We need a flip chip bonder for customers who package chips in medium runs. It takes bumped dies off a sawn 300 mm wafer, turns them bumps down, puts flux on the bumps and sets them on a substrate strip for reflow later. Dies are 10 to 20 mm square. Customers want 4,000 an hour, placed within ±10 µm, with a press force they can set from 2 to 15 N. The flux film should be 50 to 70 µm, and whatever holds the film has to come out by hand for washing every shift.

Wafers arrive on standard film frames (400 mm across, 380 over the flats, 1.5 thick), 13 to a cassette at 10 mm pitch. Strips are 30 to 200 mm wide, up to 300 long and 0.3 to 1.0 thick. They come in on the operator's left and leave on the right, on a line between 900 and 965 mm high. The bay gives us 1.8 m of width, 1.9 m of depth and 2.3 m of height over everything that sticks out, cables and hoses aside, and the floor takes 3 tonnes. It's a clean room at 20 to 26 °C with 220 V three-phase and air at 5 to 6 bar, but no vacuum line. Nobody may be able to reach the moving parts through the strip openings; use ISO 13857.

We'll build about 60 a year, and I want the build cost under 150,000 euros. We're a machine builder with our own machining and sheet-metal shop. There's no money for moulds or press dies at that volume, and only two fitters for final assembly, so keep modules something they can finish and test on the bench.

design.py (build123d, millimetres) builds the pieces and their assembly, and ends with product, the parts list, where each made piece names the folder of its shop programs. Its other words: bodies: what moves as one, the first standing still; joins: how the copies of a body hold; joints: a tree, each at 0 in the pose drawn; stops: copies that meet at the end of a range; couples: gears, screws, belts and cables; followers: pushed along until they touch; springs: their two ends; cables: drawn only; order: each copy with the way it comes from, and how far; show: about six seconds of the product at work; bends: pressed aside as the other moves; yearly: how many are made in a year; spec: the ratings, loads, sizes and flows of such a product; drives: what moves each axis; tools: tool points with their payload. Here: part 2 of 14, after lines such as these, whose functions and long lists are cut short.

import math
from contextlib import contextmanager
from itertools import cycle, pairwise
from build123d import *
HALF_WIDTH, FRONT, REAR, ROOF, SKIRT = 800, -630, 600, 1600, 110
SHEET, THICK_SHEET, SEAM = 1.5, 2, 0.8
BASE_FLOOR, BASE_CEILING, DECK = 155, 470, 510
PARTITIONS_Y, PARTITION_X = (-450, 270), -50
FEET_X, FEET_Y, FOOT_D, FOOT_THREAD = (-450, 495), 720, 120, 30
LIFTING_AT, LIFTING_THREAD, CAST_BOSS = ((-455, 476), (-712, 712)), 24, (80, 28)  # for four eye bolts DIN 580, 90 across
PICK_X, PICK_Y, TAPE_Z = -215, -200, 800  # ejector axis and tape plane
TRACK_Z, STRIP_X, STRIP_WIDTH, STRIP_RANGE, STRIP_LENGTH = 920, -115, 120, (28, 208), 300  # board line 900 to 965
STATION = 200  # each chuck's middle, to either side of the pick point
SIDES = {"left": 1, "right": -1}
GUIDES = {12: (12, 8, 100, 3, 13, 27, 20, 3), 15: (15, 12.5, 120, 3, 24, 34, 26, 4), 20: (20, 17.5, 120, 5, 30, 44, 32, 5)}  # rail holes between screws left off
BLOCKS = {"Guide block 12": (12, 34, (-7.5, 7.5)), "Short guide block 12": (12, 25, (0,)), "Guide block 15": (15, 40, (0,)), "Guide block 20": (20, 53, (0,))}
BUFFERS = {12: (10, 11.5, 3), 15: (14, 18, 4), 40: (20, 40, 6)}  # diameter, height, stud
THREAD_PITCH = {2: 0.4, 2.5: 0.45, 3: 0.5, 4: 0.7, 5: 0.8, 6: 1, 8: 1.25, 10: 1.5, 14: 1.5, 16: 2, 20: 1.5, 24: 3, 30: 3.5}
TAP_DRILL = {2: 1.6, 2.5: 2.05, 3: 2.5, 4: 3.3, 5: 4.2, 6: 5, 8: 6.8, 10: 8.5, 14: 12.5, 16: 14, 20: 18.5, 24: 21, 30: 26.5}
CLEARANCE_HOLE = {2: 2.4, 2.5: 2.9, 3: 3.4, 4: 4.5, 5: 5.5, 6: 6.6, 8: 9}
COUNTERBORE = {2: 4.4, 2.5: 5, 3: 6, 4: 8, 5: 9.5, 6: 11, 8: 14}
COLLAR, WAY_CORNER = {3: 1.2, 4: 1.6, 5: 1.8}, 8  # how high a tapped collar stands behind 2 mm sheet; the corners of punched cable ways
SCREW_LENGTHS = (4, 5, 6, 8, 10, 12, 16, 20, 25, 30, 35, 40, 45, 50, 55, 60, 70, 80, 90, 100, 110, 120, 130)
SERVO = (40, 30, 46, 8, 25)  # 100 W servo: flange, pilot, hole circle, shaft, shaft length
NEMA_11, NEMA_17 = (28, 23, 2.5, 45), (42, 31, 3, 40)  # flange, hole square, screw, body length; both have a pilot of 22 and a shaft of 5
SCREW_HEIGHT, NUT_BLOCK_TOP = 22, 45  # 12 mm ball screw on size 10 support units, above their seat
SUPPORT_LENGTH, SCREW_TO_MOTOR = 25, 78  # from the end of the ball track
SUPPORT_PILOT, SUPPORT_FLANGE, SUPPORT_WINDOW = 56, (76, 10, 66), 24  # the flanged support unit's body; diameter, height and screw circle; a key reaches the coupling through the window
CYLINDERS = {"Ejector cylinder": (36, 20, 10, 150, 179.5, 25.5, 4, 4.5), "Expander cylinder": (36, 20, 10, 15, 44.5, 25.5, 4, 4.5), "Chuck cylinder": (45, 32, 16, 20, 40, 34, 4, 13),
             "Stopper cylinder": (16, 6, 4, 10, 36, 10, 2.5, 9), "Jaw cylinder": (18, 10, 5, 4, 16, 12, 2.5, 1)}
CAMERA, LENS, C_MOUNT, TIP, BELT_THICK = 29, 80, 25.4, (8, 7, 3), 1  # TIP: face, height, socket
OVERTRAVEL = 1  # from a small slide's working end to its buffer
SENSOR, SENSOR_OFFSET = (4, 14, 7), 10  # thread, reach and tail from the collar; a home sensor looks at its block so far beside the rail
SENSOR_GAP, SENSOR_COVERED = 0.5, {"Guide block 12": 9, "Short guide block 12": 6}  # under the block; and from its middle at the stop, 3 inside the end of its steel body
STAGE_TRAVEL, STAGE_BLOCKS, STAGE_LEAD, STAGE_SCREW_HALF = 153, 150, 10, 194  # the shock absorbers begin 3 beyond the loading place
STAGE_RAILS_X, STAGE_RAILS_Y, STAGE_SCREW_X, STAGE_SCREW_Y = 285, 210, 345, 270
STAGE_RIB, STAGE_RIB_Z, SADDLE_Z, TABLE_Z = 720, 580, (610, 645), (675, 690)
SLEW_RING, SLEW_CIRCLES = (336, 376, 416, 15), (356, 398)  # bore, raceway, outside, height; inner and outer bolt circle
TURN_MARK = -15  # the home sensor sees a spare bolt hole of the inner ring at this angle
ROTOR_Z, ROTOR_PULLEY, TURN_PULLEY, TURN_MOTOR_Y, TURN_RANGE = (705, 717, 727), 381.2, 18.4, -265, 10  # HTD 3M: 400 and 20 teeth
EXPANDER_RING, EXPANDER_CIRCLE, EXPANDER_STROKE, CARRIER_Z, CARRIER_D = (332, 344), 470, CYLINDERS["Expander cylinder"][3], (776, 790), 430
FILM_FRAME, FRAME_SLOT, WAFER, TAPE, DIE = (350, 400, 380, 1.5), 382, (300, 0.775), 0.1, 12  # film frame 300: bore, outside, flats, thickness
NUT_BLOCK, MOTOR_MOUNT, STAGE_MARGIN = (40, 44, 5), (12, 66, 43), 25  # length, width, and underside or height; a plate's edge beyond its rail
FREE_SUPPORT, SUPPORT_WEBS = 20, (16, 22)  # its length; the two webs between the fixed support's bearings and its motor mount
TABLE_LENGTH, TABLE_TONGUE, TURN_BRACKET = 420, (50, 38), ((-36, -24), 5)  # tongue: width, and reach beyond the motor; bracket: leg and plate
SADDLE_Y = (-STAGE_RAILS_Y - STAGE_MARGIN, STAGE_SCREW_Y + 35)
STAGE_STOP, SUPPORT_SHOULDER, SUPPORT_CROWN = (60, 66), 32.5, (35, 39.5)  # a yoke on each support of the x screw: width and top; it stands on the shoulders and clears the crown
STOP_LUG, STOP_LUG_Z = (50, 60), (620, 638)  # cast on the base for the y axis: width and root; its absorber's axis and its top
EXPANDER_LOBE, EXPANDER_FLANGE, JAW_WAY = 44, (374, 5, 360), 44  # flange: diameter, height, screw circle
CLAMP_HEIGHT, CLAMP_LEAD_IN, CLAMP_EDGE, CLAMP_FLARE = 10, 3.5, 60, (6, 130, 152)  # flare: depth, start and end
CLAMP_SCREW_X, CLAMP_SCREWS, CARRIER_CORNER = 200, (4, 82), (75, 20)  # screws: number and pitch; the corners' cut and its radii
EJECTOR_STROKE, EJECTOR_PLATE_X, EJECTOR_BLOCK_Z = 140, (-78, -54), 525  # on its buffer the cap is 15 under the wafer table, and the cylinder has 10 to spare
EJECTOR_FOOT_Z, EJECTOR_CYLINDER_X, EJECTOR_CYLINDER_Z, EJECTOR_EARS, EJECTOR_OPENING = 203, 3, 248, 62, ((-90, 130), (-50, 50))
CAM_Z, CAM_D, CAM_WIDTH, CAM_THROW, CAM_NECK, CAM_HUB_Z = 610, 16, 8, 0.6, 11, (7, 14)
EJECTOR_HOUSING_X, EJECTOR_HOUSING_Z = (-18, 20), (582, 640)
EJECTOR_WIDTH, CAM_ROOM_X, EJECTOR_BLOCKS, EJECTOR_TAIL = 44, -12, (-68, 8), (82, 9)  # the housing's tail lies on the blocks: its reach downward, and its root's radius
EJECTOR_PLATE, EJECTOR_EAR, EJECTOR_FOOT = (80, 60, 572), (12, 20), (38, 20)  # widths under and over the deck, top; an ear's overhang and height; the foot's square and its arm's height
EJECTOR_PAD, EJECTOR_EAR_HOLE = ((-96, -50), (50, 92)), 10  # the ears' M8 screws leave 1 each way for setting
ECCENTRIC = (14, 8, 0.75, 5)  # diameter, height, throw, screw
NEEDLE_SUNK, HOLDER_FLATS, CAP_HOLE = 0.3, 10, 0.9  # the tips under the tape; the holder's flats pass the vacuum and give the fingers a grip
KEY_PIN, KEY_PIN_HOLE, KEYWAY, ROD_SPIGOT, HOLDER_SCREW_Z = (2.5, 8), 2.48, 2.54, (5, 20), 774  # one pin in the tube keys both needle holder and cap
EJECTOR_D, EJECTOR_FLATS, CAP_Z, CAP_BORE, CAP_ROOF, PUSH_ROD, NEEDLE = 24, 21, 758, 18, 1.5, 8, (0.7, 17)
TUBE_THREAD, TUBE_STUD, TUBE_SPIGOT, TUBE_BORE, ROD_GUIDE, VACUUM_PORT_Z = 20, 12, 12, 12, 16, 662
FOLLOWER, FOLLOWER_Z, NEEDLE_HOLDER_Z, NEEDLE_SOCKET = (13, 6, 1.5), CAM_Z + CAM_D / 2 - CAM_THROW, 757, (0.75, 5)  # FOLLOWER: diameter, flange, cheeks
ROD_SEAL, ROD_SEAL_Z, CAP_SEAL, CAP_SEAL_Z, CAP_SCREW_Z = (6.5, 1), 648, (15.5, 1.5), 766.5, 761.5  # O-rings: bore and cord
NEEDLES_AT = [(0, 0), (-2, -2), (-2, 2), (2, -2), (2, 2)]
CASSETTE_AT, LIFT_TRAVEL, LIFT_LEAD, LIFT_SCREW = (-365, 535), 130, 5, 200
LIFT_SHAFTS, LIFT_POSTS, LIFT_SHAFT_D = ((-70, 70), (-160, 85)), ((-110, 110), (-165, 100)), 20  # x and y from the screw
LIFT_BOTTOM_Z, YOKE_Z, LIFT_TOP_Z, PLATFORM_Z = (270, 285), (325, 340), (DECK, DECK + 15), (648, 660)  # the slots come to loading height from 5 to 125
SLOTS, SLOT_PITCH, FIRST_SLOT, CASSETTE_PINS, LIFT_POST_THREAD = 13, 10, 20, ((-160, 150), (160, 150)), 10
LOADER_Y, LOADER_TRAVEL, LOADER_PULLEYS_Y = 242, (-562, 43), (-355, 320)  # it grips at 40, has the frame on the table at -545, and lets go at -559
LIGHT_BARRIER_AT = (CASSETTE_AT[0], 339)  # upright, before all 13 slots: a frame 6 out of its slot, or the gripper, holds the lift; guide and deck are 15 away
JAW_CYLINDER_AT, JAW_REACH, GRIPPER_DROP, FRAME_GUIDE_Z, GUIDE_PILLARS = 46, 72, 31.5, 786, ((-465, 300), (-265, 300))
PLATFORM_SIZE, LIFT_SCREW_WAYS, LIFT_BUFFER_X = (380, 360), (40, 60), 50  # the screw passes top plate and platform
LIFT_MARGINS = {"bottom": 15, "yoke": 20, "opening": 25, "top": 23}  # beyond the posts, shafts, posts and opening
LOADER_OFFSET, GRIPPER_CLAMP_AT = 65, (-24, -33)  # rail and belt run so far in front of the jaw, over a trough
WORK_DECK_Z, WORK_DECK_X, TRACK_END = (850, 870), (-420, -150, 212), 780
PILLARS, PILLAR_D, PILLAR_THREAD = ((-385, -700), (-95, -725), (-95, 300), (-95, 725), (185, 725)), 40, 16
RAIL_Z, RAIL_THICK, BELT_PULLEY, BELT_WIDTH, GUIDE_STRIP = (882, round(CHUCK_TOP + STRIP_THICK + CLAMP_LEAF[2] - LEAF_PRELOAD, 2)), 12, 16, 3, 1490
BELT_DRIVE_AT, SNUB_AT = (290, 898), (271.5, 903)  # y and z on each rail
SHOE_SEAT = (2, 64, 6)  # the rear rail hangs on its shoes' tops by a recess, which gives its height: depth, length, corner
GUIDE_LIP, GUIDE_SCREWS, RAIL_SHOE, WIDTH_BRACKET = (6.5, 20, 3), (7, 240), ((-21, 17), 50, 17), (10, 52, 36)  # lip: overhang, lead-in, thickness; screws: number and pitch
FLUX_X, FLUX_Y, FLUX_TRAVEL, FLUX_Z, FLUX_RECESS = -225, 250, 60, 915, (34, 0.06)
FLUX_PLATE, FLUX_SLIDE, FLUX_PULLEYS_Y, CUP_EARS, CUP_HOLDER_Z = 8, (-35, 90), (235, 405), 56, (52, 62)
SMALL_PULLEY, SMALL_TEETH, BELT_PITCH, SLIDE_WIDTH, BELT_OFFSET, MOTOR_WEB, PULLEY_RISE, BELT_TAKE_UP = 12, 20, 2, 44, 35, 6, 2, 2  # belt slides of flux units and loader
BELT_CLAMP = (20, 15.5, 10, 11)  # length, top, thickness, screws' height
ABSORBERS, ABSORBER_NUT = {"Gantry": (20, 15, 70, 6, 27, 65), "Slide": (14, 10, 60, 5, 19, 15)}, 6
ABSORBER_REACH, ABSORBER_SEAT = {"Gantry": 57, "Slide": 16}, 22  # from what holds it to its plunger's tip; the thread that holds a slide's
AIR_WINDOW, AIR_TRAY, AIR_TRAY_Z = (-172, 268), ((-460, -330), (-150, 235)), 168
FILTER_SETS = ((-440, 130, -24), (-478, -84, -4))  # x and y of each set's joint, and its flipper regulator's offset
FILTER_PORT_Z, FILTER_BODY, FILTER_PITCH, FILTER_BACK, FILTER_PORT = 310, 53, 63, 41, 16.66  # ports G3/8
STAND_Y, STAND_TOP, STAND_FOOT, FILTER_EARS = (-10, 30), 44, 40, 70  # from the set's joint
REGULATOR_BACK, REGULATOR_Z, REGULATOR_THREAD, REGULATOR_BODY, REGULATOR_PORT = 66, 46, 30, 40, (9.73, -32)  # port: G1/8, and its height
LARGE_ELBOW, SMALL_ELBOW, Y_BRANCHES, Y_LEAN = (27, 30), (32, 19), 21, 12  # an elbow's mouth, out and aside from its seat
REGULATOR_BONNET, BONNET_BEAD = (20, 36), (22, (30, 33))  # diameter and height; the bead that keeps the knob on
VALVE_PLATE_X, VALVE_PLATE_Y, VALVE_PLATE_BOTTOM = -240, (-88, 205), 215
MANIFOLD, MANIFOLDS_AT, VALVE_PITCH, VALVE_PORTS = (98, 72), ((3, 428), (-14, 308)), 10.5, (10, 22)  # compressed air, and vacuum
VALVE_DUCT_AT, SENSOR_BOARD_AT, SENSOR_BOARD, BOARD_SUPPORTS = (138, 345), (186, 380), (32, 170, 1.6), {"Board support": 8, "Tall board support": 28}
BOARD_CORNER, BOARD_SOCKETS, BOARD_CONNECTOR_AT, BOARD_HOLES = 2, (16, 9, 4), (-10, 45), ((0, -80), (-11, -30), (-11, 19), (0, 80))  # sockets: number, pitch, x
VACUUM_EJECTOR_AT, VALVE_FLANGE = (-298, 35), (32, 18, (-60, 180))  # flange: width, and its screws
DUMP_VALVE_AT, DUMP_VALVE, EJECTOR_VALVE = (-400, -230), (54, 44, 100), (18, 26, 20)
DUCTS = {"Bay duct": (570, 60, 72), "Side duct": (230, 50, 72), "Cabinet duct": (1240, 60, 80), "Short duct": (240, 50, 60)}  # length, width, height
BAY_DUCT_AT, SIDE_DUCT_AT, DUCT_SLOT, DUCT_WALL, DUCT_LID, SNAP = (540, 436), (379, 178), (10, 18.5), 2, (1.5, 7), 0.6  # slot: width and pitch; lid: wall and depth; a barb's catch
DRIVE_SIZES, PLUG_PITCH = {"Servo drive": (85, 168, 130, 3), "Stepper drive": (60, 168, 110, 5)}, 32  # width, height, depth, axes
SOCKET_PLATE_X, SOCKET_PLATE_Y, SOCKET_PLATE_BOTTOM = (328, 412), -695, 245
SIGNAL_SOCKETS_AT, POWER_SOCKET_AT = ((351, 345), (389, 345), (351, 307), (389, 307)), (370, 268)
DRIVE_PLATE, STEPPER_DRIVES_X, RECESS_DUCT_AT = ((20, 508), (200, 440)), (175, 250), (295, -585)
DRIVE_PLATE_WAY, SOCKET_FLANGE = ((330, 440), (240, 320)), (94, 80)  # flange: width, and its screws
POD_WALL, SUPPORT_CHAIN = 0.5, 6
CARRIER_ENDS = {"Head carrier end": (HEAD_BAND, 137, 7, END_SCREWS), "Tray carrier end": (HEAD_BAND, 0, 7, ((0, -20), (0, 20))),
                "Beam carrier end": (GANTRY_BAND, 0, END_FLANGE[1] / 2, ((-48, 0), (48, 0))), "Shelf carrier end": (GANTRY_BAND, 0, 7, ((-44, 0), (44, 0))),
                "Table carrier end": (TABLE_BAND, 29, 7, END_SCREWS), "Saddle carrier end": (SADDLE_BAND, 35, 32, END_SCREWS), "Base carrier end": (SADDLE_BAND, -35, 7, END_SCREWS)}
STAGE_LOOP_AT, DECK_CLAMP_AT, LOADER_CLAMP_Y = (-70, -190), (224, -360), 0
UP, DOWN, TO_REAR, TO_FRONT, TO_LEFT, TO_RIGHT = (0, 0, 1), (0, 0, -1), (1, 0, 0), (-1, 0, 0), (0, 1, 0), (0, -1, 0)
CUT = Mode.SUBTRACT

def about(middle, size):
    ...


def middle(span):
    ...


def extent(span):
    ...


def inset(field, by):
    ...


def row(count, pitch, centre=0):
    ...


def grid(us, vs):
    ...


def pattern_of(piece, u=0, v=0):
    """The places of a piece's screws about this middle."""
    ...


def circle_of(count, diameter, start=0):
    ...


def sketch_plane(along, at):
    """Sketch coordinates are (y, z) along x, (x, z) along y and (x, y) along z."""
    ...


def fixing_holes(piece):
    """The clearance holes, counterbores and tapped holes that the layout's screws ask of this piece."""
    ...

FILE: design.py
def collared_holes(piece, only=None):
    """The same in sheet: each tapped hole runs on through a drawn collar; only: the one way that collars may point."""
    add([Solid.make_cylinder((d + THICK_SHEET) / 2, THICK_SHEET + COLLAR[d], Plane(origin=mouth, z_dir=way)) for kind, d, mouth, way, _ in HOLES[piece] if kind == "tap" and only in (None, way)])
    fixing_holes(piece)


def machined_holes(part, piece):
    """The same in solid metal: a tapped hole is drilled two pitches deeper than its thread, or tapped through where the drill would come near the far face."""
    drills = []
    for kind, d, mouth, way, depth in HOLES[piece]:
        face = Plane(origin=mouth, z_dir=way)
        if kind == "tap":
            wall = min(z for point, _ in part.part.find_intersection_points(Axis(mouth, way)) if (z := face.to_local_coords(point).Z) > 0.5)
            if wall < depth + 2 * THREAD_PITCH[d] + d / 4 + 1:
                depth = wall + 1
            else:
                drills.append(Solid.make_cylinder(TAP_DRILL[d] / 2, 2 * THREAD_PITCH[d], face.offset(depth)))
        drills.append(Solid.make_cylinder(d / 2, depth, face))
    add(drills, mode=CUT)


def threaded_end(d, shoulder, tip, pitch=None):
    """(radius, z) of a male thread from its shoulder on: relief, crest and chamfer."""
    pitch, way = pitch or THREAD_PITCH[d], math.copysign(1, tip - shoulder)
    root, relief = round(d / 2 - 0.7 * pitch, 1), shoulder + way * 2 * pitch
    return [(root, shoulder), (root, relief), (d / 2, relief), (d / 2, tip - way * (d / 2 - root)), (root, tip)]


def seal_groove(r, seal, z):
    """(radius, z) of an O-ring's groove in a shaft, upward."""
    low, top = about(z, 1.4 * seal[1])
    return [(r, low), (seal[0] / 2, low), (seal[0] / 2, top), (r, top)]


# ================================================================ LAYOUT
PLACES = {}  # piece: the place of each copy
BODY_OF = {}  # copy: its body
HOLES = {}  # piece: [(kind, diameter, mouth, direction, depth)] in its own coordinates; kind is clear, counterbore or tap
SCREWS = {}  # piece: (standard, diameter, length)
RAILS = {}  # piece: (size, length)
HOME_SENSORS, VACUUM_PORTS, READ_HEADS = {}, {}, {}  # joint: copy
LOOP_CLAMPS = {}  # joint: [the clamp that it moves, the clamp that stays]
ORDER, JOINS, JOINTS, STOPS, DRIVES, COUPLES, FOLLOWERS, SPRINGS = [], [], [], [], [], [], [], []
BENCH = [ORDER]
SCREW_NAMES = {"ISO4762": "Cap screw", "ISO7380": "Button screw", "ISO7045": "Pan screw"}
HOME = Location()


def seat(origin, z=UP, x=None):
    """A place with its z axis along z."""
    return Plane(origin=origin, z_dir=z, x_dir=x or (TO_LEFT if abs(Vector(z).X) > 0.9 else TO_REAR)).location


def spot(place, point=(0, 0, 0)):
    return tuple(round(c, 4) + 0 for c in (place * Pos(*point)).position)


def heading(place, way=UP):
    return tuple(round(c, 6) + 0 for c in (place * Pos(*way)).position - place.position)


def place_of(copy):
    piece, _, number = copy.rpartition("-")
    return PLACES[piece][int(number) - 1]


def new(piece, place=HOME, body="frame"):
    PLACES.setdefault(piece, []).append(place)
    copy = f"{piece}-{len(PLACES[piece])}"
    BODY_OF[copy] = body
    return copy


def step(copies, way=UP, **more):
    BENCH[-1].append({"put": list(copies), **({} if {"path", "in_place"} & set(more) else {"from": way, "travel": 30}), **more})


def put(piece, place=HOME, body="frame", way=UP, **more):
    copy = new(piece, place, body)
    step([copy], way, **more)
    return copy


@contextmanager
def aside(name, way=UP, **more):
    """A group that is built on the bench and then fitted as one."""
    BENCH.append([])
    yield
    steps = BENCH.pop()
    BENCH[-1].append({"group": name, "steps": steps})
    step(["@" + name], way, **more)


def join(first, others, how):
    JOINS.extend([first, other, how] for other in others)
    return first


def note_hole(copy, kind, d, mouth, depth):
    own = place_of(copy).inverse() * mouth
    hole, holes = (kind, d, spot(own), heading(own, DOWN), depth), HOLES.setdefault(copy.rpartition("-")[0], [])
    if hole not in holes:
        holes.append(hole)


def screw(d, face, pattern, through, into, grip, engage=None, sink=0, standard="ISO4762", then=(), hole=None):
    """Screws at pattern on the joint face, heads toward its z. grip: joint face to head; sink: counterbore depth; engage: least length of thread; then: the further way out; hole: a wider one, for setting."""
    # Threads on what moves are set with threadlocker, which also seals the studs in the vacuum passages.
    length = next(n for n in SCREW_LENGTHS if n >= grip + (engage or 1.5 * d))
    piece, copies = f"{SCREW_NAMES[standard]} M{d}x{length}", []
    SCREWS[piece] = (standard, d, length)
    through = [through] if isinstance(through, str) else through
    for u, v in pattern:
        copies.append(new(piece, face * Pos(u, v, grip), BODY_OF[into]))
        note_hole(into, "tap", d, face * Pos(u, v, 0), round(length - grip + 2 * THREAD_PITCH[d], 2))
        for copy in through:
            note_hole(copy, "clear", hole or CLEARANCE_HOLE[d], face * Pos(u, v, grip), grip)
        if sink:
            note_hole(through[0], "counterbore", COUNTERBORE[d], face * Pos(u, v, grip + sink), sink)
    step(copies, heading(face), **({"path": [heading(face, (0, 0, length + sink + 1)), *then]} if then else {"travel": length + sink}))


def mount(piece, face, into, d, pattern, grip, travel=30, **more):
    """Sets a piece with its own origin on face and screws it down."""
    copy = put(piece, face, BODY_OF[into], heading(face), travel=travel)
    screw(d, face, pattern, copy, into, grip, **more)
    return copy


def mount_from_behind(piece, face, on, d, pattern, grip, travel=30, **more):
    """Sets a piece with tapped holes on face; the screws come through what carries it."""
    copy = put(piece, face, BODY_OF[on], heading(face), travel=travel)
    screw(d, face * Rot(180, 0, 0), [(u, -v) for u, v in pattern], on, copy, grip, **more)
    return copy


def face_at(along, at, side):
    """A joint face square to an axis, heads toward side, and a function that turns sketch coordinates into its own."""
    plane = sketch_plane(along, at)
    flip = side * (-1 if along == "y" else 1)
    return (plane.location if flip > 0 else plane.location * Rot(180, 0, 0)), lambda points: [(u, flip * v) for u, v in points]


def screw_on(d, along, at, side, pattern, through, into, grip, within=HOME, **more):
    face, turn = face_at(along, at, side)
    screw(d, within * face, turn(pattern), through, into, grip, **more)


def joint(name, kind, on, at, axis, travel=None, **more):
    """Each moving body has the name of its joint."""
    JOINTS.append({"name": name, "type": kind, "on": on, "moves": name, "at": at, "axis": axis, **({"range": list(travel)} if travel else {}), **more})


def stops(name, travel, low, high=None):
    STOPS.extend({"joint": name, "at": at, "between": list(pair)} for at, pair in zip(travel, (low, high or low)))


def drive(name, by, rated, peak, speed, brake=False):
    DRIVES.append({"joint": name, "by": list(by), "rated": rated, "peak": peak, "speed": speed, "brake": brake})


def unit(fixed, moving, place, on, body, offset=HOME, way=UP, travel=30):
    """A bought unit's fixed and moving part, fitted together; way is in the unit's own axes."""
    pair = new(fixed, place, on), new(moving, place * offset, body)
    step(pair, heading(place, way), travel=travel)
    return pair


def screwed_in(piece, place, into, d, depth):
    """A piece that has a threaded stud of its own."""
    note_hole(into, "tap", d, place, depth)
    return put(piece, place, BODY_OF[into], heading(place), travel=depth)


def sensor(piece, place, on, wall, proud):
    """A threaded sensor that looks along the z of place, screwed in from behind a wall."""
    d, reach, _ = SENSOR
    collar, sink = place * Pos(0, 0, proud - reach) * Rot(180, 0, 0), round(wall + proud - reach, 2)
    if sink:
        note_hole(on, "counterbore", COUNTERBORE[6], collar * Pos(0, 0, sink), sink)
    return screwed_in(piece, collar, on, d, reach)


def home_sensor(name, block, travel, on, wall):
    """The guide block's steel body covers it over the last 3 of this end of the travel."""
    place = place_of(block) * Pos(travel + math.copysign(SENSOR_COVERED[block.rpartition("-")[0]], travel or -1), SENSOR_OFFSET, 0)
    HOME_SENSORS[name] = sensor("Home sensor", place, on, wall, 0.3 * GUIDES[12][1] - SENSOR_GAP)


def buffer(size, place, on):
    stud = BUFFERS[size][2]
    return screwed_in(f"Buffer {size}", place, on, stud, 2 * stud)


def line_clamp(on, at, along, way=UP, within=HOME):
    """It holds one end of the loader's loop; at: its screw."""
    return screwed_in("Short line clamp", within * seat(at, way, along), on, 4, 7)


def pods(band):
    """Middle and width of each pod, from the band's middle; the first and the last hold the support chains."""
    widths = [SUPPORT_CHAIN, *(d + 2 * POD_WALL for d in band), SUPPORT_CHAIN]
    return [(sum(widths[:k]) + (width - sum(widths)) / 2, width) for k, width in enumerate(widths)]


def carrier_end(piece, on, at, along, way=UP, within=HOME):
    """It clamps one end of a cable carrier; the pods count along."""
    place = within * seat(at, way, along)
    for u, v in CARRIER_ENDS[piece][3]:
        note_hole(on, "tap", 4, place * Pos(u, v, 0), 8)
    return put(piece, place, BODY_OF[on], heading(place), travel=8)


def guide(size, place, on, body, blocks, travel, buffers=True, kind="Guide block"):
    """A profile rail along the x of place, as long as its blocks need for travel, the first of an axis with a buffer at each end. Gives the blocks."""
    (_, height, _, d), block_length = GUIDES[size][:4], BLOCKS[f"{kind} {size}"][1]
    ends = (min(blocks) + travel[0] - block_length / 2, max(blocks) + travel[1] + block_length / 2)
    length = int(ends[1] - ends[0] - 1) if buffers else int(ends[1] - ends[0] + 1)
    piece, centre = f"Guide rail {size}x{length}", place * Pos(middle(ends), 0, 0)
    RAILS[piece] = (size, length)
    rail = put(piece, centre, BODY_OF[on], heading(place), travel=20)
    screw(d, centre, rail_holes(size, length), rail, on, height - d - 1.5, sink=d + 1.5)
    runners = [new(f"{kind} {size}", place * Pos(x, 0, 0), body) for x in blocks]
    step(runners, heading(place, TO_REAR), travel=travel[1] or 1)
    if buffers and not any(stop["joint"] == body for stop in STOPS):
        pair = [buffer(size, place * Pos(x, 0, 0), on) for x in inset([ends], -BUFFERS[size][0] / 2)[0]]
        stops(body, travel, (runners[0], pair[0]), (runners[-1], pair[1]))
    return runners


def rail_holes(size, length):
    pitch = min(GUIDES[size][2], length - 20)
    count = int((length - 12) // pitch) + 1
    return [((k - (count - 1) / 2) * pitch, 0) for k in range(count)]


def screw_to_blocks(size, blocks, carried, grip, sink=0):
    height, _, across, d = GUIDES[size][4:]
    for block in blocks:
        screw(d, place_of(block) * Pos(0, 0, height), grid(BLOCKS[block.rpartition("-")[0]][2], about(0, across)), carried, block, grip, engage=d, sink=sink)


# ---- Base
BASE = put("Base casting")
for k, (x, y) in enumerate(grid(FEET_X, (-FEET_Y, FEET_Y))):
    with aside(f"foot {k + 1}", DOWN, travel=70):
        put("Levelling foot", Pos(x, y, 0))
        put("Foot lock nut", Pos(x, y, SKIRT - 15), travel=80)
    note_hole(BASE, "tap", FOOT_THREAD, seat((x, y, SKIRT), DOWN), 50)
for x, y in grid(*LIFTING_AT):
    note_hole(BASE, "tap", LIFTING_THREAD, Pos(x, y, DECK), 42)


# ---- Air panel, in the base's front room
def duct(piece, place, on, path=(), screws=2):
    """A slotted duct, screwed down through its floor, and its lid; path: their way out."""
    length, _, height = DUCTS[piece]
    copy = put(piece, place, way=heading(place), **({"path": path} if path else {}))
    screw(4, place, grid(row(screws, (length - 60) / (screws - 1)), [0]), copy, on, DUCT_WALL, engage=4, standard="ISO7380", then=[heading(place, (0, 0, height)), *path])
    return join(copy, [put(f"{piece} lid", place, way=heading(place), **({"path": [heading(place, (0, 0, DUCT_LID[1])), *path]} if path else {}))], "snap")


def clip_in(piece, place, panel):
    """A piece whose barbs spring out behind the panel."""
    return join(put(piece, place, BODY_OF[panel], heading(place)), [panel], "snap")


def board_on_supports(piece, place, plate, support, pattern):
    posts = [clip_in(support, place * Pos(*at, 0), plate) for at in pattern]
    for post in posts:
        note_hole(plate, "clear", CLEARANCE_HOLE[3], place_of(post), THICK_SHEET)
    return join(put(piece, place * Pos(0, 0, BOARD_SUPPORTS[support]), way=heading(place)), posts, "snap")


def duct_slots(length):
    return row(int(length / DUCT_SLOT[1]) - 1, DUCT_SLOT[1])


def ears(size, by=6):
    """Two screws, over and under a unit."""
    return grid([0], about(0, size[1] + 2 * by))


with aside("valve plate", path=[(0, 0, -18), (-420, 0, 0)]):
    plate = put("Valve plate")
    on_plate = lambda at, x=None: seat((VALVE_PLATE_X, *at), TO_FRONT, x or TO_RIGHT)
    MANIFOLDS = [mount(piece, on_plate(at), plate, 3, grid(about(0, MANIFOLD[0] - 7), [20]), 20) for piece, at in zip(("Valve manifold", "Vacuum manifold"), MANIFOLDS_AT)]
    board = board_on_supports("Sensor board", on_plate(SENSOR_BOARD_AT), plate, "Board support", BOARD_HOLES)
    BOARD_CONNECTOR = join(put("Board connector", place_of(board) * Pos(*BOARD_CONNECTOR_AT, SENSOR_BOARD[2]), way=TO_FRONT), [board], "solder")
screw_on(5, "z", BASE_CEILING, -1, grid([VALVE_PLATE_X + VALVE_FLANGE[1]], VALVE_FLANGE[2]), plate, BASE, THICK_SHEET, then=[(70, 0, 0), (0, 0, -260), (-500, 0, 0)])
VALVE_DUCT = duct("Short duct", on_plate(VALVE_DUCT_AT, UP), plate, path=[(-20, 0, 0), (0, 0, -18), (-420, 0, 0)])
ejector = put("Vacuum ejector", Pos(*VACUUM_EJECTOR_AT, BASE_FLOOR), path=[(-60, 0, 1), (0, 0, 50), (-300, 0, 0)])
screw(4, place_of(ejector), pattern_of("Vacuum ejector", -15), ejector, BASE, 3, then=[(0, 0, 50), (-350, 0, 0)])
DUMP = put("Dump valve", Pos(*DUMP_VALVE_AT, BASE_FLOOR), path=[(0, 200, 1), (0, 0, 50), (-300, 0, 0)])
screw(4, place_of(DUMP), pattern_of("Dump valve"), DUMP, BASE, 3, then=[(-50, 0, 0), (0, 250, 50), (-300, 0, 0)])
with aside("air tray", path=[(0, 0, 60), (0, 11, 0), (-330, 0, 0)]):
    air_tray = put("Air tray")
    for side, (x, y, offset) in zip(SIDES, FILTER_SETS):
        at = Pos(x, y, FILTER_PORT_Z)
        stand = put("Air stand", at)
        screw(4, Pos(x + FILTER_BACK + 0.6 * STAND_FOOT, y, AIR_TRAY_Z), grid([0], inset([STAND_Y], 9)[0]), stand, air_tray, THICK_SHEET)
        inlet = at * Pos(0, FILTER_PITCH / 2, 0)
        step([bracket := new("Filter regulator", at), new("Regulator knob", inlet), new("Pressure switch", inlet)], TO_FRONT)  # one bought set, its knob locked
        with aside(f"{side} flipper regulator", travel=60):
            regulator_at = at * Pos(REGULATOR_BACK, offset, REGULATOR_Z)
            angle = put("Regulator bracket", regulator_at)
            setting = unit("Flipper regulator", "Flipper regulator knob", regulator_at, "frame", f"{side} blow-off knob", way=DOWN, travel=55)
            joint(f"{side} blow-off knob", "hinge", "frame", spot(regulator_at, (0, 0, REGULATOR_BONNET[1])), UP, holds_by=list(setting))  # pushed down, it locks
            put("Regulator nut", regulator_at * Pos(0, 0, THICK_SHEET), travel=50)
            put("Small elbow", regulator_at * seat((0, -REGULATOR_BODY / 2, REGULATOR_PORT[1]), TO_RIGHT, UP), way=TO_RIGHT, travel=10)
        for z, through, grip in zip(about(0, FILTER_EARS), ([bracket], [angle, bracket]), (4, 4 + THICK_SHEET)):
            screw_on(5, "x", FILTER_BACK, -1, [(0, z)], through, stand, grip, within=at, engage=10 - grip)
        for s in (-1, 1):
            put("Elbow fitting", at * seat((0, s * (FILTER_PITCH + FILTER_BODY) / 2, 0), (0, s, 0), DOWN), way=(0, s, 0), travel=10)
screw_on(5, "z", BASE_FLOOR, 1, grid(*inset(AIR_TRAY, 9)), air_tray, BASE, AIR_TRAY_Z - BASE_FLOOR, engage=7, then=[(0, -12, 55), (-350, 0, 0)])
ELBOW_Y, ELBOW_Z = (FILTER_PITCH + FILTER_BODY) / 2 + LARGE_ELBOW[0], FILTER_PORT_Z - 12  # where tubes end in a filter set's elbows
AIR_BRANCH = put("Y fitting", Pos(*FILTER_SETS[0][:2], 0) * Pos(Y_BRANCHES / 2, ELBOW_Y + 3, ELBOW_Z - 36) * Rot(180 + Y_LEAN, 0, 0), way=TO_FRONT, travel=60)
put("Check valve", seat(spot(place_of("Small elbow-1"), (SMALL_ELBOW[1] + 3, 0, SMALL_ELBOW[0]))), way=TO_FRONT, travel=260)

# ---- Stepper drives and auxiliary sockets, in the base's rear right room
with aside("drive plate", path=[(0, -50, 0), (620, 0, 0)]):
    plate = put("Drive plate")
    for x in STEPPER_DRIVES_X:
        mount("Stepper drive", seat((x, PARTITIONS_Y[0] - THICK_SHEET, middle(DRIVE_PLATE[1])), TO_RIGHT), plate, 4, ears(DRIVE_SIZES["Stepper drive"]), 3, engage=4)
screw_on(5, "y", PARTITIONS_Y[0], -1, grid(inset(DRIVE_PLATE, 15)[0], [middle(DRIVE_PLATE[1])]), plate, BASE, THICK_SHEET, then=[(0, -130, 0), (620, 0, 0)])
RECESS_DUCT = duct("Short duct", seat((*RECESS_DUCT_AT, BASE_FLOOR), UP, TO_LEFT), BASE, path=[(20, 0, 1), (0, 0, 40), (0, -320, 0)])
with aside("socket plate", path=[(-30, 0, -30), (0, -200, 0)]):
    plate = put("Socket plate")
    for piece, (x, z) in (*(("Signal socket", at) for at in SIGNAL_SOCKETS_AT), ("Power socket", POWER_SOCKET_AT)):
        put(piece, seat((x, SOCKET_PLATE_Y, z), TO_RIGHT), way=TO_RIGHT)
        put("Panel nut", seat((x, SOCKET_PLATE_Y + THICK_SHEET, z), TO_LEFT), way=TO_LEFT)
screw_on(5, "z", BASE_CEILING, -1, grid(inset([SOCKET_PLATE_X], 15)[0], [SOCKET_PLATE_Y + SOCKET_FLANGE[1]]), plate, BASE, THICK_SHEET, then=[(0, 0, -20), (300, 0, 0)])


# ---- Drive trains
def servo(place, on, body, brake=False):
    """A servo with its flange on place and its shaft along z."""
    pair = unit("Braked servo" if brake else "Servo", "Braked servo shaft" if brake else "Servo shaft", place, BODY_OF[on], body, way=DOWN)
    screw(4, place * Rot(180, 0, 0), circle_of(2, SERVO[2], 45), pair[0], on, 5)
    return pair


def motor_holes(size):
    """These small motors take two screws, on a diagonal."""
    return grid(about(0, size[1]), about(0, size[1]))[::3]


def face_motor(case, shaft, place, on, body, grip, size=NEMA_11, sink=0, travel=30):
    """A motor that is screwed through its plate into its face."""
    pair = unit(case, shaft, place, BODY_OF[on], body, way=DOWN, travel=travel)
    screw(size[2], place, motor_holes(size), on, pair[0], grip, engage=3, sink=sink)
    return pair


def cylinder(piece, place, on, body, out=0, by_rod_face=False, travel=30):
    """A compact cylinder with its rod along z, out so far; two bolts run through its body."""
    length, holes, d = CYLINDERS[piece][4:7]
    pair = unit(piece, piece + " rod", place, BODY_OF[on], body, Pos(0, 0, out), DOWN if by_rod_face else UP, travel)
    screw(d, place * Pos(0, 0, length) * Rot(180, 0, 0) if by_rod_face else place, [(-holes / 2, -holes / 2), (holes / 2, holes / 2)], pair[0], on, length - d, sink=d)
    return pair


def ball_screw_couple(name, screw_copy, nut, axis, lead, on):
    body = BODY_OF[screw_copy]
    joint(body, "hinge", on, spot(place_of(screw_copy)), axis)
    COUPLES.append({"follows": body, "drive": name, "ratio": -360 / lead, "between": [screw_copy, nut], "unit": True})


def screw_end(line, shaft):
    """Lock nut and coupling; line starts where the thread ends."""
    body = BODY_OF[shaft]
    put("Screw lock nut", line * Pos(0, 0, SUPPORT_LENGTH), body, heading(line), travel=60)
    return join(put("Coupling", line * Pos(0, 0, SCREW_TO_MOTOR - 39), body, heading(line), travel=45), [shaft], "clamp")


NUT_HOLES = [(s * 13.9, t * 8) for s, t in grid((-1, 1), (-1, 1))]
STAGE_STOP_AXIS = NUT_BLOCK_TOP + extent(TABLE_Z) / 2
SUPPORT_SCREWS = (-STAGE_SCREW_HALF - FREE_SUPPORT / 2, STAGE_SCREW_HALF + ABSORBER_SEAT - FREE_SUPPORT / 2, STAGE_SCREW_HALF + SCREW_TO_MOTOR - MOTOR_MOUNT[0] / 2)


def with_run_out(kind, travel):
    """The rails carry the blocks on through the shock absorbers' stroke."""
    return inset([travel], -ABSORBERS[kind][1])[0]


def ends_of(place, travel, width):
    """Where a load so wide ends its travel along the x of place; each end's x points back at the load."""
    return [place * Pos(x, 0, 0) * Rot(0, 0, turn) for x, turn in zip(inset([travel], -width / 2)[0], (0, 180))]


def slide_absorber(tip, holder):
    """Screwed through its holder from behind; tip's x points at the load. The working range ends at its plunger."""  # plunger and lock nut are drawn in one piece with each absorber
    axis, back, d = tip * seat((0, 0, 0), TO_REAR), ABSORBER_REACH["Slide"] + ABSORBER_SEAT, ABSORBERS["Slide"][0]
    note_hole(holder, "tap", d, axis * Pos(0, 0, -back) * Rot(180, 0, 0), ABSORBER_SEAT + 2 * THREAD_PITCH[d])
    return put("Slide absorber", axis, BODY_OF[holder], heading(axis, DOWN), travel=back)


def stage_screw(name, place, on, yokes=False):
    """Ball screw, supports and servo along the x of place; yokes: the supports carry the axis's shock absorbers. Gives the nut, its top face, and these."""
    line, body, axis = place * seat((0, 0, SCREW_HEIGHT), TO_REAR), f"{name} screw", heading(place, TO_REAR)
    end = line * Pos(0, 0, STAGE_SCREW_HALF)
    with aside(body, travel=60):
        shaft, nut = unit("Stage screw", "Stage nut", line, body, name)
        fixed = put("Fixed support", end, BODY_OF[on], axis, travel=60)
        free = put("Free support", line * Pos(0, 0, -STAGE_SCREW_HALF - FREE_SUPPORT), BODY_OF[on], heading(place, TO_FRONT))
        coupling = screw_end(end, shaft)
        motor = servo(end * Pos(0, 0, SCREW_TO_MOTOR) * Rot(0, 180, 0), fixed, body)
        join(coupling, motor[1:], "clamp")
    absorbers, tips = [], ends_of(place * Pos(0, 0, STAGE_STOP_AXIS), about(0, 2 * STAGE_TRAVEL), TABLE_TONGUE[0])
    for support, x, start, tip in zip((free, fixed), SUPPORT_SCREWS, (-STAGE_SCREW_HALF - ABSORBER_SEAT, STAGE_SCREW_HALF), tips):
        if yokes:
            with aside(f"{name} stop {len(absorbers) + 1}"):
                yoke = put("Stage stop", place * Pos(start, 0, 0), BODY_OF[on])
                absorbers.append(slide_absorber(tip, yoke))
            screw(5, place, pattern_of("Fixed support", x), [yoke, support], on, 50, engage=10, sink=STAGE_STOP[1] - 50)
        else:
            screw(5, place, pattern_of("Fixed support", x), support, on, 26, sink=6.5)
    screw(5, place, pattern_of("Motor mount", SUPPORT_SCREWS[2]), fixed, on, MOTOR_MOUNT[2] - 6, sink=6)
    joint(name, "slide", BODY_OF[on], spot(line), tuple(map(abs, axis)), about(0, 2 * STAGE_TRAVEL))
    ball_screw_couple(name, shaft, nut, tuple(map(abs, axis)), STAGE_LEAD, BODY_OF[on])
    drive(name, motor, 180, 540, 500)
    return nut, place * Pos(0, 0, NUT_BLOCK_TOP), absorbers


def belt_train(name, first, idlers, on, belt, belt_at, pulley, idler, rise, grip, sink=0):
    """Stepper, pulley, idlers and belt. first and the idlers' places lie on the plate's belt side; the pulleys start rise above it. A snub roller runs on the belt's back."""
    axis, motor_body, free_wheels = heading(first), f"{name} pulley", {}
    motor = face_motor("Small stepper", "Small stepper shaft", first * Pos(0, 0, -grip - sink), on, motor_body, grip, sink=sink)
    wheel = join(put(pulley, first * Pos(0, 0, rise), motor_body, axis, travel=15), motor[1:], "clamp")
    joint(motor_body, "hinge", BODY_OF[on], spot(first), axis)
    for word, place in idlers.items():
        _, free_wheels[word] = unit(idler + " stud", idler, place, BODY_OF[on], f"{name} {word}", Pos(0, 0, rise), travel=15)
        note_hole(on, "tap", 4, place, 9.5)
        joint(f"{name} {word}", "hinge", BODY_OF[on], spot(place), axis)
    band = put(belt, belt_at, BODY_OF[on], in_place="wound")
    for word, free_wheel in free_wheels.items():
        COUPLES.append({"follows": f"{name} {word}", "drive": motor_body, "between": [free_wheel, wheel], "belt": band, **({"crossed": True} if word == "snub roller" else {})})
    return motor, wheel, band


def toothed_train(name, first, second, on, belt):
    """A slide's timing belt between two equal pulleys."""
    belt_at = seat(spot(first, (0, 0, PULLEY_RISE)), heading(first), tuple(second.position - first.position))
    return belt_train(name, first, {"idler": second}, on, belt, belt_at, "Small pulley", "Small idler", PULLEY_RISE, MOTOR_WEB)


def belt_slide(name, train, carrier, clamp_at, travel, axis, speed):
    motor, wheel, band = train
    clamp = put("Belt clamp", clamp_at, name, heading(clamp_at, TO_LEFT), travel=15)
    screw(3, clamp_at, pattern_of("Belt clamp", 0, BELT_CLAMP[3]), clamp, carrier, BELT_CLAMP[2])
    joint(name, "slide", "frame", spot(clamp_at), axis, travel)
    turn = Vector(heading(place_of(wheel))).cross(Vector(heading(clamp_at, DOWN))).dot(Vector(axis))
    COUPLES.append({"follows": BODY_OF[wheel], "drive": name, "ratio": turn * 360 / (SMALL_TEETH * BELT_PITCH), "between": [wheel, clamp], "belt": band})
    drive(name, motor, 12, 15, speed)


# ---- Die ejector
PICK, PUSH_ROD_Z = Pos(PICK_X, PICK_Y, 0), FOLLOWER_Z + FOLLOWER[1]

with aside("ejector", travel=320):
    bracket = put("Ejector bracket", PICK)
    blocks = guide(15, PICK * seat((EJECTOR_PLATE_X[1], 0, EJECTOR_BLOCK_Z), TO_REAR, UP), bracket, "ejector lift", EJECTOR_BLOCKS, (-EJECTOR_STROKE, 0))
    foot = put("Ejector foot", PICK, way=TO_REAR)
    screw_on(5, "x", EJECTOR_PLATE_X[1], -1, pattern_of("Ejector foot", 0, EJECTOR_FOOT_Z + EJECTOR_FOOT[1] / 2), bracket, foot, extent(EJECTOR_PLATE_X), within=PICK)
    lifter = unit("Ejector cylinder", "Ejector cylinder rod", PICK * Pos(EJECTOR_CYLINDER_X, 0, EJECTOR_CYLINDER_Z), "frame", "ejector lift", Pos(0, 0, CYLINDERS["Ejector cylinder"][3]), TO_REAR)
    screw(4, place_of(lifter[0]) * Rot(180, 0, 0), circle_of(2, 36, 45), foot, lifter[0], 34, sink=EJECTOR_CYLINDER_Z - EJECTOR_FOOT_Z - 34)
    with aside("ejector head", travel=160):
        housing = put("Ejector housing", PICK, "ejector lift")
        note_hole(housing, "tap", 8, PICK * seat((EJECTOR_CYLINDER_X, 0, EJECTOR_HOUSING_Z[0]), DOWN), 12)
        with aside("cam motor", TO_REAR):
            motor_at = PICK * seat((EJECTOR_HOUSING_X[1], 0, CAM_Z), TO_FRONT)
            motor = unit("Servo", "Servo shaft", motor_at, "ejector lift", "needle cam")
            CAM = put("Needle cam", PICK * seat((0, 0, CAM_Z), TO_REAR, DOWN), "needle cam", TO_FRONT)
            screwed_in("Set screw", place_of(CAM) * seat((CAM_D / 2, 0, middle(CAM_HUB_Z)), TO_REAR), CAM, 3, 5)
        screw(4, motor_at * Rot(180, 0, 0), circle_of(2, SERVO[2], 45), motor[0], housing, 5)
        with aside("ejector tube", travel=40):
            tube = put("Ejector tube", PICK * Pos(0, 0, EJECTOR_HOUSING_Z[1]), "ejector lift")
            put("Cap seal", PICK * Pos(0, 0, CAP_SEAL_Z), "ejector lift", in_place="opened")
            spring = put("Return spring", PICK * Pos(0, 0, PUSH_ROD_Z), "ejector lift", DOWN)
            with aside("push rod", DOWN, travel=140):
                put("Push rod", PICK * Pos(0, 0, PUSH_ROD_Z), "needles")
                put("Rod seal", PICK * Pos(0, 0, ROD_SEAL_Z), "needles", in_place="opened")
                follower = put("Cam follower", PICK * Pos(0, 0, FOLLOWER_Z), "needles", DOWN)
        VACUUM_PORTS["ejector lift"] = screwed_in("Vacuum elbow", PICK * seat((EJECTOR_FLATS / 2, 0, VACUUM_PORT_Z), TO_REAR), tube, 5, 5)
        join(put("Key pin", PICK * seat((0, EJECTOR_D / 2 - KEY_PIN[1], CAP_SCREW_Z), TO_LEFT), "ejector lift", TO_LEFT), [tube], "press")
        holder = put("Needle holder", PICK * Pos(0, 0, NEEDLE_HOLDER_Z), "needles")
        note_hole(holder, "tap", 3, PICK * seat((0, -TUBE_BORE / 2, HOLDER_SCREW_Z), TO_RIGHT), 4)
        put("Set screw", PICK * seat((0, -ROD_SPIGOT[0] / 2 - 3.98, HOLDER_SCREW_Z), TO_RIGHT), "needles", TO_RIGHT, travel=10)
        needles = [new("Needle", PICK * Pos(x, y, TAPE_Z - NEEDLE_SUNK - NEEDLE[1]), "needles") for x, y in NEEDLES_AT]
        step(needles)
        join(holder, needles, "glue")  # a change part: the needles are bonded in, level within 0.01
        cap = put("Ejector cap", PICK * Pos(0, 0, CAP_Z), "ejector lift")
        note_hole(cap, "tap", 3, PICK * seat((EJECTOR_D / 2, 0, CAP_SCREW_Z), TO_REAR), 3)
        put("Set screw", PICK * seat((CAP_BORE / 2 + 3.98, 0, CAP_SCREW_Z), TO_REAR), "ejector lift", TO_REAR, travel=10)
    screw_to_blocks(15, blocks, housing, 7.5, 4.5)
# The bracket lies against three eccentrics. They set the needles on the nozzles' axis in x and y, and stay locked when the ejector is taken out.
for y in about(0, 2 * EJECTOR_EARS):
    screwed_in("Eccentric stop", PICK * seat((EJECTOR_PLATE_X[0] - ECCENTRIC[0] / 2, y, DECK), UP, TO_LEFT), BASE, ECCENTRIC[3], 10)
screwed_in("Eccentric stop", PICK * Pos(middle(EJECTOR_PLATE_X), EJECTOR_EARS + EJECTOR_EAR[0] + ECCENTRIC[0] / 2, DECK), BASE, ECCENTRIC[3], 10)
screw(8, PICK * Pos(middle(EJECTOR_PLATE_X), 0, DECK), [(0, -EJECTOR_EARS), (0, EJECTOR_EARS)], bracket, BASE, EJECTOR_EAR[1], hole=EJECTOR_EAR_HOLE)
joint("ejector lift", "slide", "frame", (PICK_X, PICK_Y, EJECTOR_BLOCK_Z), UP, (-EJECTOR_STROKE, 0))
joint("needle cam", "hinge", "ejector lift", (PICK_X, PICK_Y, CAM_Z), TO_REAR, (0, 180))
joint("needles", "slide", "ejector lift", (PICK_X, PICK_Y, NEEDLE_HOLDER_Z), UP, (0, 2 * CAM_THROW))
drive("ejector lift", lifter, 155, 185, 300)  # without air it sinks on its throttles, away from the wafer
drive("needle cam", motor, 0.32, 0.95, 18000)
FOLLOWERS.append({"joint": "needles", "between": [follower, CAM], "toward": -1})
SPRINGS.append({"copy": spring, "from": ["needles", (PICK_X, PICK_Y, PUSH_ROD_Z + 3)], "to": ["ejector lift", (PICK_X, PICK_Y, EJECTOR_HOUSING_Z[1])]})

# ---- Wafer stage
travel, spread = about(0, 2 * STAGE_TRAVEL), about(0, 2 * STAGE_BLOCKS)
blocks = [b for s in (-1, 1) for b in guide(20, PICK * seat((s * STAGE_RAILS_X, 0, STAGE_RIB_Z), UP, TO_LEFT), BASE, "wafer y", spread, with_run_out("Slide", travel), buffers=False)]
nut, nut_top, _ = stage_screw("wafer y", PICK * seat((STAGE_SCREW_X, 0, SADDLE_Z[0] - NUT_BLOCK_TOP), UP, TO_RIGHT), BASE)
SADDLE_ENDS = ends_of(PICK * seat((STAGE_RAILS_X, middle(SADDLE_Y), STOP_LUG_Z[0]), UP, TO_LEFT), travel, extent(SADDLE_Y))  # over the rail next to the ball screw
absorbers = [slide_absorber(tip, BASE) for tip in SADDLE_ENDS]
saddle = put("Stage saddle", PICK, "wafer y", travel=200)
stops("wafer y", travel, *((saddle, absorber) for absorber in absorbers))
screw_to_blocks(20, blocks, saddle, 20, 15)
screw(5, nut_top, pattern_of("Stage nut"), saddle, nut, 17, sink=18)
blocks = [b for s in (-1, 1) for b in guide(20, PICK * Pos(0, s * STAGE_RAILS_Y, SADDLE_Z[1]), saddle, "wafer x", spread, with_run_out("Slide", travel), buffers=False)]
nut, nut_top, absorbers = stage_screw("wafer x", PICK * Pos(0, STAGE_SCREW_Y, TABLE_Z[0] - NUT_BLOCK_TOP), saddle, yokes=True)
with aside("wafer table", travel=130):
    table = put("Wafer table", PICK, "wafer x")
    HOME_SENSORS["wafer turn"] = sensor("Home sensor", PICK * Rot(0, 0, TURN_MARK) * Pos(SLEW_CIRCLES[0] / 2, 0, TABLE_Z[1]), table, extent(TABLE_Z), 1 - SENSOR_GAP)
stops("wafer x", travel, *((table, absorber) for absorber in absorbers))
screw_to_blocks(20, blocks, table, 7, 8)
screw(5, nut_top, pattern_of("Stage nut"), table, nut, 8, sink=7)
outer, inner = unit("Slewing outer ring", "Slewing inner ring", PICK * Pos(0, 0, TABLE_Z[1]), "wafer x", "wafer turn", travel=110)
screw(5, place_of(outer), circle_of(6, SLEW_CIRCLES[1], 15), outer, table, 8, sink=6)
LOOP_CLAMPS["wafer x"] = [carrier_end("Table carrier end", on, (STAGE_LOOP_AT[0], -STAGE_RAILS_Y - 19, z), TO_RIGHT, way, within=PICK) for on, z, way in ((table, TABLE_Z[1], UP), (saddle, SADDLE_Z[0], DOWN))]
LOOP_CLAMPS["wafer y"] = [carrier_end("Saddle carrier end", saddle, (STAGE_SCREW_X + 24, STAGE_LOOP_AT[1], SADDLE_Z[1]), TO_REAR, within=PICK),
                          carrier_end("Base carrier end", BASE, (*DECK_CLAMP_AT, DECK), TO_REAR)]
rotor = put("Table rotor", PICK, "wafer turn", travel=100)
screw(4, PICK * Pos(0, 0, ROTOR_Z[0]), circle_of(6, SLEW_CIRCLES[0], 15), rotor, inner, 14, sink=8)
turn_at = PICK * Pos(0, TURN_MOTOR_Y, 0)
with aside("turn motor"):
    bracket = put("Turn motor bracket", turn_at, "wafer x")
    motor = face_motor("Stepper", "Stepper shaft", turn_at * seat((0, 0, ROTOR_Z[2]), DOWN), bracket, "turn pulley", 5, NEMA_17)
    pulley = join(put("Turn pulley", turn_at * Pos(0, 0, ROTOR_Z[0] + 1), "turn pulley", DOWN), motor[1:], "clamp")
screw(5, turn_at * Pos(0, middle(TURN_BRACKET[0]), TABLE_Z[1]), pattern_of("Turn motor bracket"), bracket, table, ROTOR_Z[2] - TABLE_Z[1])
belt = put("Turn belt", PICK * Pos(0, 0, ROTOR_Z[0] + 1) * Rot(0, 0, -90), "wafer x", in_place="wound")
EXPANDER = mount("Expander ring", PICK * Pos(0, 0, ROTOR_Z[2]), rotor, 4, circle_of(3, EXPANDER_FLANGE[2], 90), EXPANDER_FLANGE[1], travel=80)
expanders = [cylinder("Expander cylinder", PICK * Rot(0, 0, 45 + 90 * k) * seat((EXPANDER_CIRCLE / 2, 0, ROTOR_Z[2]), UP, TO_FRONT), rotor, "expander") for k in range(4)]
carrier = put("Frame carrier", PICK, "expander")
for _, piston in expanders:
    screw(4, Pos(*spot(place_of(piston))[:2], CARRIER_Z[0]), [(0, 0)], carrier, piston, extent(CARRIER_Z) - 4.5, sink=4.5)
with aside("mounted wafer"):
    tape = put("Dicing tape", PICK, "expander")
    FRAME_ON_TABLE = join(put("Film frame", PICK * Pos(0, 0, CARRIER_Z[1] + TAPE), "expander"), [tape], "glue")
    join(put("Wafer", PICK * Pos(0, 0, TAPE_Z), "expander"), [tape], "glue")
join(FRAME_ON_TABLE, [carrier], "rests")  # stretched, the tape draws it up against the clamps
for turn in (0, 180):
    mount("Frame clamp", PICK * Pos(0, 0, CARRIER_Z[1]) * Rot(0, 0, turn), carrier, 4, grid([CLAMP_SCREW_X], row(*CLAMP_SCREWS)), CLAMP_HEIGHT - 4.5, engage=8, sink=4.5)
joint("wafer turn", "hinge", "wafer x", (PICK_X, PICK_Y, TABLE_Z[1] + SLEW_RING[3] / 2), UP, about(0, 2 * TURN_RANGE))
joint("turn pulley", "hinge", "wafer x", spot(turn_at, (0, 0, ROTOR_Z[2])), UP)
COUPLES.append({"follows": "turn pulley", "drive": "wafer turn", "between": [pulley, rotor], "belt": belt})
drive("wafer turn", motor, 7, 8, 60)
joint("expander", "slide", "wafer turn", spot(place_of(expanders[0][0])), UP, (0, EXPANDER_STROKE))
stops("expander", (0, EXPANDER_STROKE), expanders[0])
drive("expander", expanders[0], 470, 560, 50)  # all four cylinders, pulling at 5 and 6 bar; one is named

# ---- Cassette lift
LIFT = Pos(*CASSETTE_AT, 0)
LIFT_SHAFTS_AT = [*grid(LIFT_SHAFTS[0], LIFT_SHAFTS[1][:1]), (0, LIFT_SHAFTS[1][1])]  # three, so that none can bind
LIFT_POSTS_AT, LIFT_OPENING = grid(*LIFT_POSTS), inset(LIFT_POSTS, -LIFT_MARGINS["opening"])
with aside("cassette lift", travel=420):
    bottom = put("Lift bottom plate", LIFT)
    end = LIFT * seat((0, 0, LIFT_BOTTOM_Z[1] + SUPPORT_FLANGE[1]), DOWN)
    support = put("Flange support", end, travel=SCREW_TO_MOTOR)
    screw(4, LIFT * Pos(0, 0, LIFT_BOTTOM_Z[1]), circle_of(3, SUPPORT_FLANGE[2], 60), support, bottom, SUPPORT_FLANGE[1])
    lower_stop = buffer(40, LIFT * Pos(LIFT_BUFFER_X, 0, LIFT_BOTTOM_Z[1]), bottom)
    with aside("lift yoke", travel=70):
        yoke = put("Lift yoke", LIFT, "cassette lift")
        upper_stop = buffer(40, LIFT * Pos(LIFT_BUFFER_X, 0, YOKE_Z[1]), yoke)
        shaft, nut = new("Lift screw", end, "lift screw"), new("Lift nut", LIFT * Pos(0, 0, YOKE_Z[0]), "cassette lift")
        step([shaft, nut], DOWN, travel=200)
        screw(4, place_of(nut) * Rot(180, 0, 0), NUT_HOLES, nut, yoke, 8)
        shafts = [mount_from_behind("Lift shaft", LIFT * Pos(x, y, YOKE_Z[1]), yoke, 6, [(0, 0)], extent(YOKE_Z)) for x, y in LIFT_SHAFTS_AT]
    coupling = screw_end(end, shaft)
    motor = servo(end * Pos(0, 0, SCREW_TO_MOTOR) * Rot(180, 0, 0), support, "lift screw", brake=True)
    join(coupling, motor[1:], "clamp")
    posts = [screwed_in("Lift post", LIFT * Pos(x, y, LIFT_BOTTOM_Z[1]), bottom, LIFT_POST_THREAD, 15) for x, y in LIFT_POSTS_AT]
    with aside("lift top plate", travel=160):
        top = put("Lift top plate", LIFT)
        FRAME_EMITTER = sensor("Frame emitter", Pos(*LIGHT_BARRIER_AT, LIFT_TOP_Z[1]), top, extent(LIFT_TOP_Z), 2)
    for post, at in zip(posts, LIFT_POSTS_AT):
        screw(6, LIFT * Pos(0, 0, LIFT_TOP_Z[0]), [at], top, post, extent(LIFT_TOP_Z))
    for x, y in LIFT_SHAFTS_AT:
        mount("Ball bushing", LIFT * Pos(x, y, LIFT_TOP_Z[1]), top, 5, circle_of(2, 43, 45), 8, travel=140)
    PLATFORM = put("Lift platform", LIFT, "cassette lift")
    join(PLATFORM, [put("Cassette pin", LIFT * Pos(x, y, PLATFORM_Z[0] + 1), "cassette lift") for x, y in CASSETTE_PINS], "press")
    for lift_shaft, at in zip(shafts, LIFT_SHAFTS_AT):
        screw(6, LIFT * Pos(0, 0, PLATFORM_Z[0]), [at], PLATFORM, lift_shaft, 5.5, sink=6.5)
screw(6, LIFT * Pos(0, 0, DECK), grid(inset(LIFT_OPENING, -12)[0], LIFT_POSTS[1]), top, BASE, extent(LIFT_TOP_Z))
joint("cassette lift", "slide", "frame", (*CASSETTE_AT, LIFT_TOP_Z[1]), UP, (0, LIFT_TRAVEL))
stops("cassette lift", (0, LIFT_TRAVEL), (yoke, lower_stop), (upper_stop, top))
ball_screw_couple("cassette lift", shaft, nut, UP, LIFT_LEAD, "frame")
drive("cassette lift", motor, 360, 1070, 100, brake=True)
with aside("cassette"):
    CASSETTE = join(put("Cassette", LIFT * Pos(0, 0, PLATFORM_Z[1]), "cassette lift"), [PLATFORM], "rests")
    join(put("Film frame", LIFT * Pos(0, 0, PLATFORM_Z[1] + FIRST_SLOT), "cassette lift", TO_RIGHT, travel=400), [CASSETTE], "rests")
pillars = [screwed_in("Guide pillar", Pos(x, y, DECK), BASE, PILLAR_THREAD, 28) for x, y in GUIDE_PILLARS]
FRAME_GUIDE = put("Frame guide", Pos(CASSETTE_AT[0], 0, 0))
for pillar, at in zip(pillars, GUIDE_PILLARS):
    screw(6, Pos(0, 0, FRAME_GUIDE_Z), [at], FRAME_GUIDE, pillar, 5.5, sink=6.5)

# ---- Work deck: conveyor, chucks, flux units, flippers, fixed cameras and the wafer loader
REAR_RAIL_X, CHUCK_X, BELT_END = STRIP_X + STRIP_WIDTH, STRIP_X + STRIP_WIDTH / 2, TRACK_END - 16
WIDTH_TRAVEL, FLUX_RANGE = inset([[width - STRIP_WIDTH for width in STRIP_RANGE], (0, FLUX_TRAVEL)], -OVERTRAVEL)
NARROW_LANE = (STRIP_RANGE[0] - STRIP_WIDTH) / 2  # from the chuck's middle: this line lies between the rails at every width
PULLEY_Z = TRACK_Z - BELT_THICK - BELT_PULLEY / 2
BELT_WHEELS = {"outlet idler": (-BELT_END, PULLEY_Z), "snub roller": SNUB_AT, "pulley": BELT_DRIVE_AT, "inlet idler": (BELT_END, PULLEY_Z)}
ON_DECK, DECK_THICK = Pos(0, 0, WORK_DECK_Z[1]), extent(WORK_DECK_Z)
SHOE_SEAT_X, SHOE_TOP = RAIL_THICK - SHOE_SEAT[0], WORK_DECK_Z[1] + GUIDES[12][4] + RAIL_SHOE[2]
STATIONS_Y = {side: PICK_Y + s * STATION for side, s in SIDES.items()}
FLUX_MOTORS_AT = [(FLUX_X - BELT_OFFSET, PICK_Y + s * FLUX_PULLEYS_Y[1]) for s in SIDES.values()]
LOADER_X = CASSETTE_AT[0] - LOADER_OFFSET
LOADER_MOTOR_AT = (LOADER_X - BELT_OFFSET, LOADER_PULLEYS_Y[0])
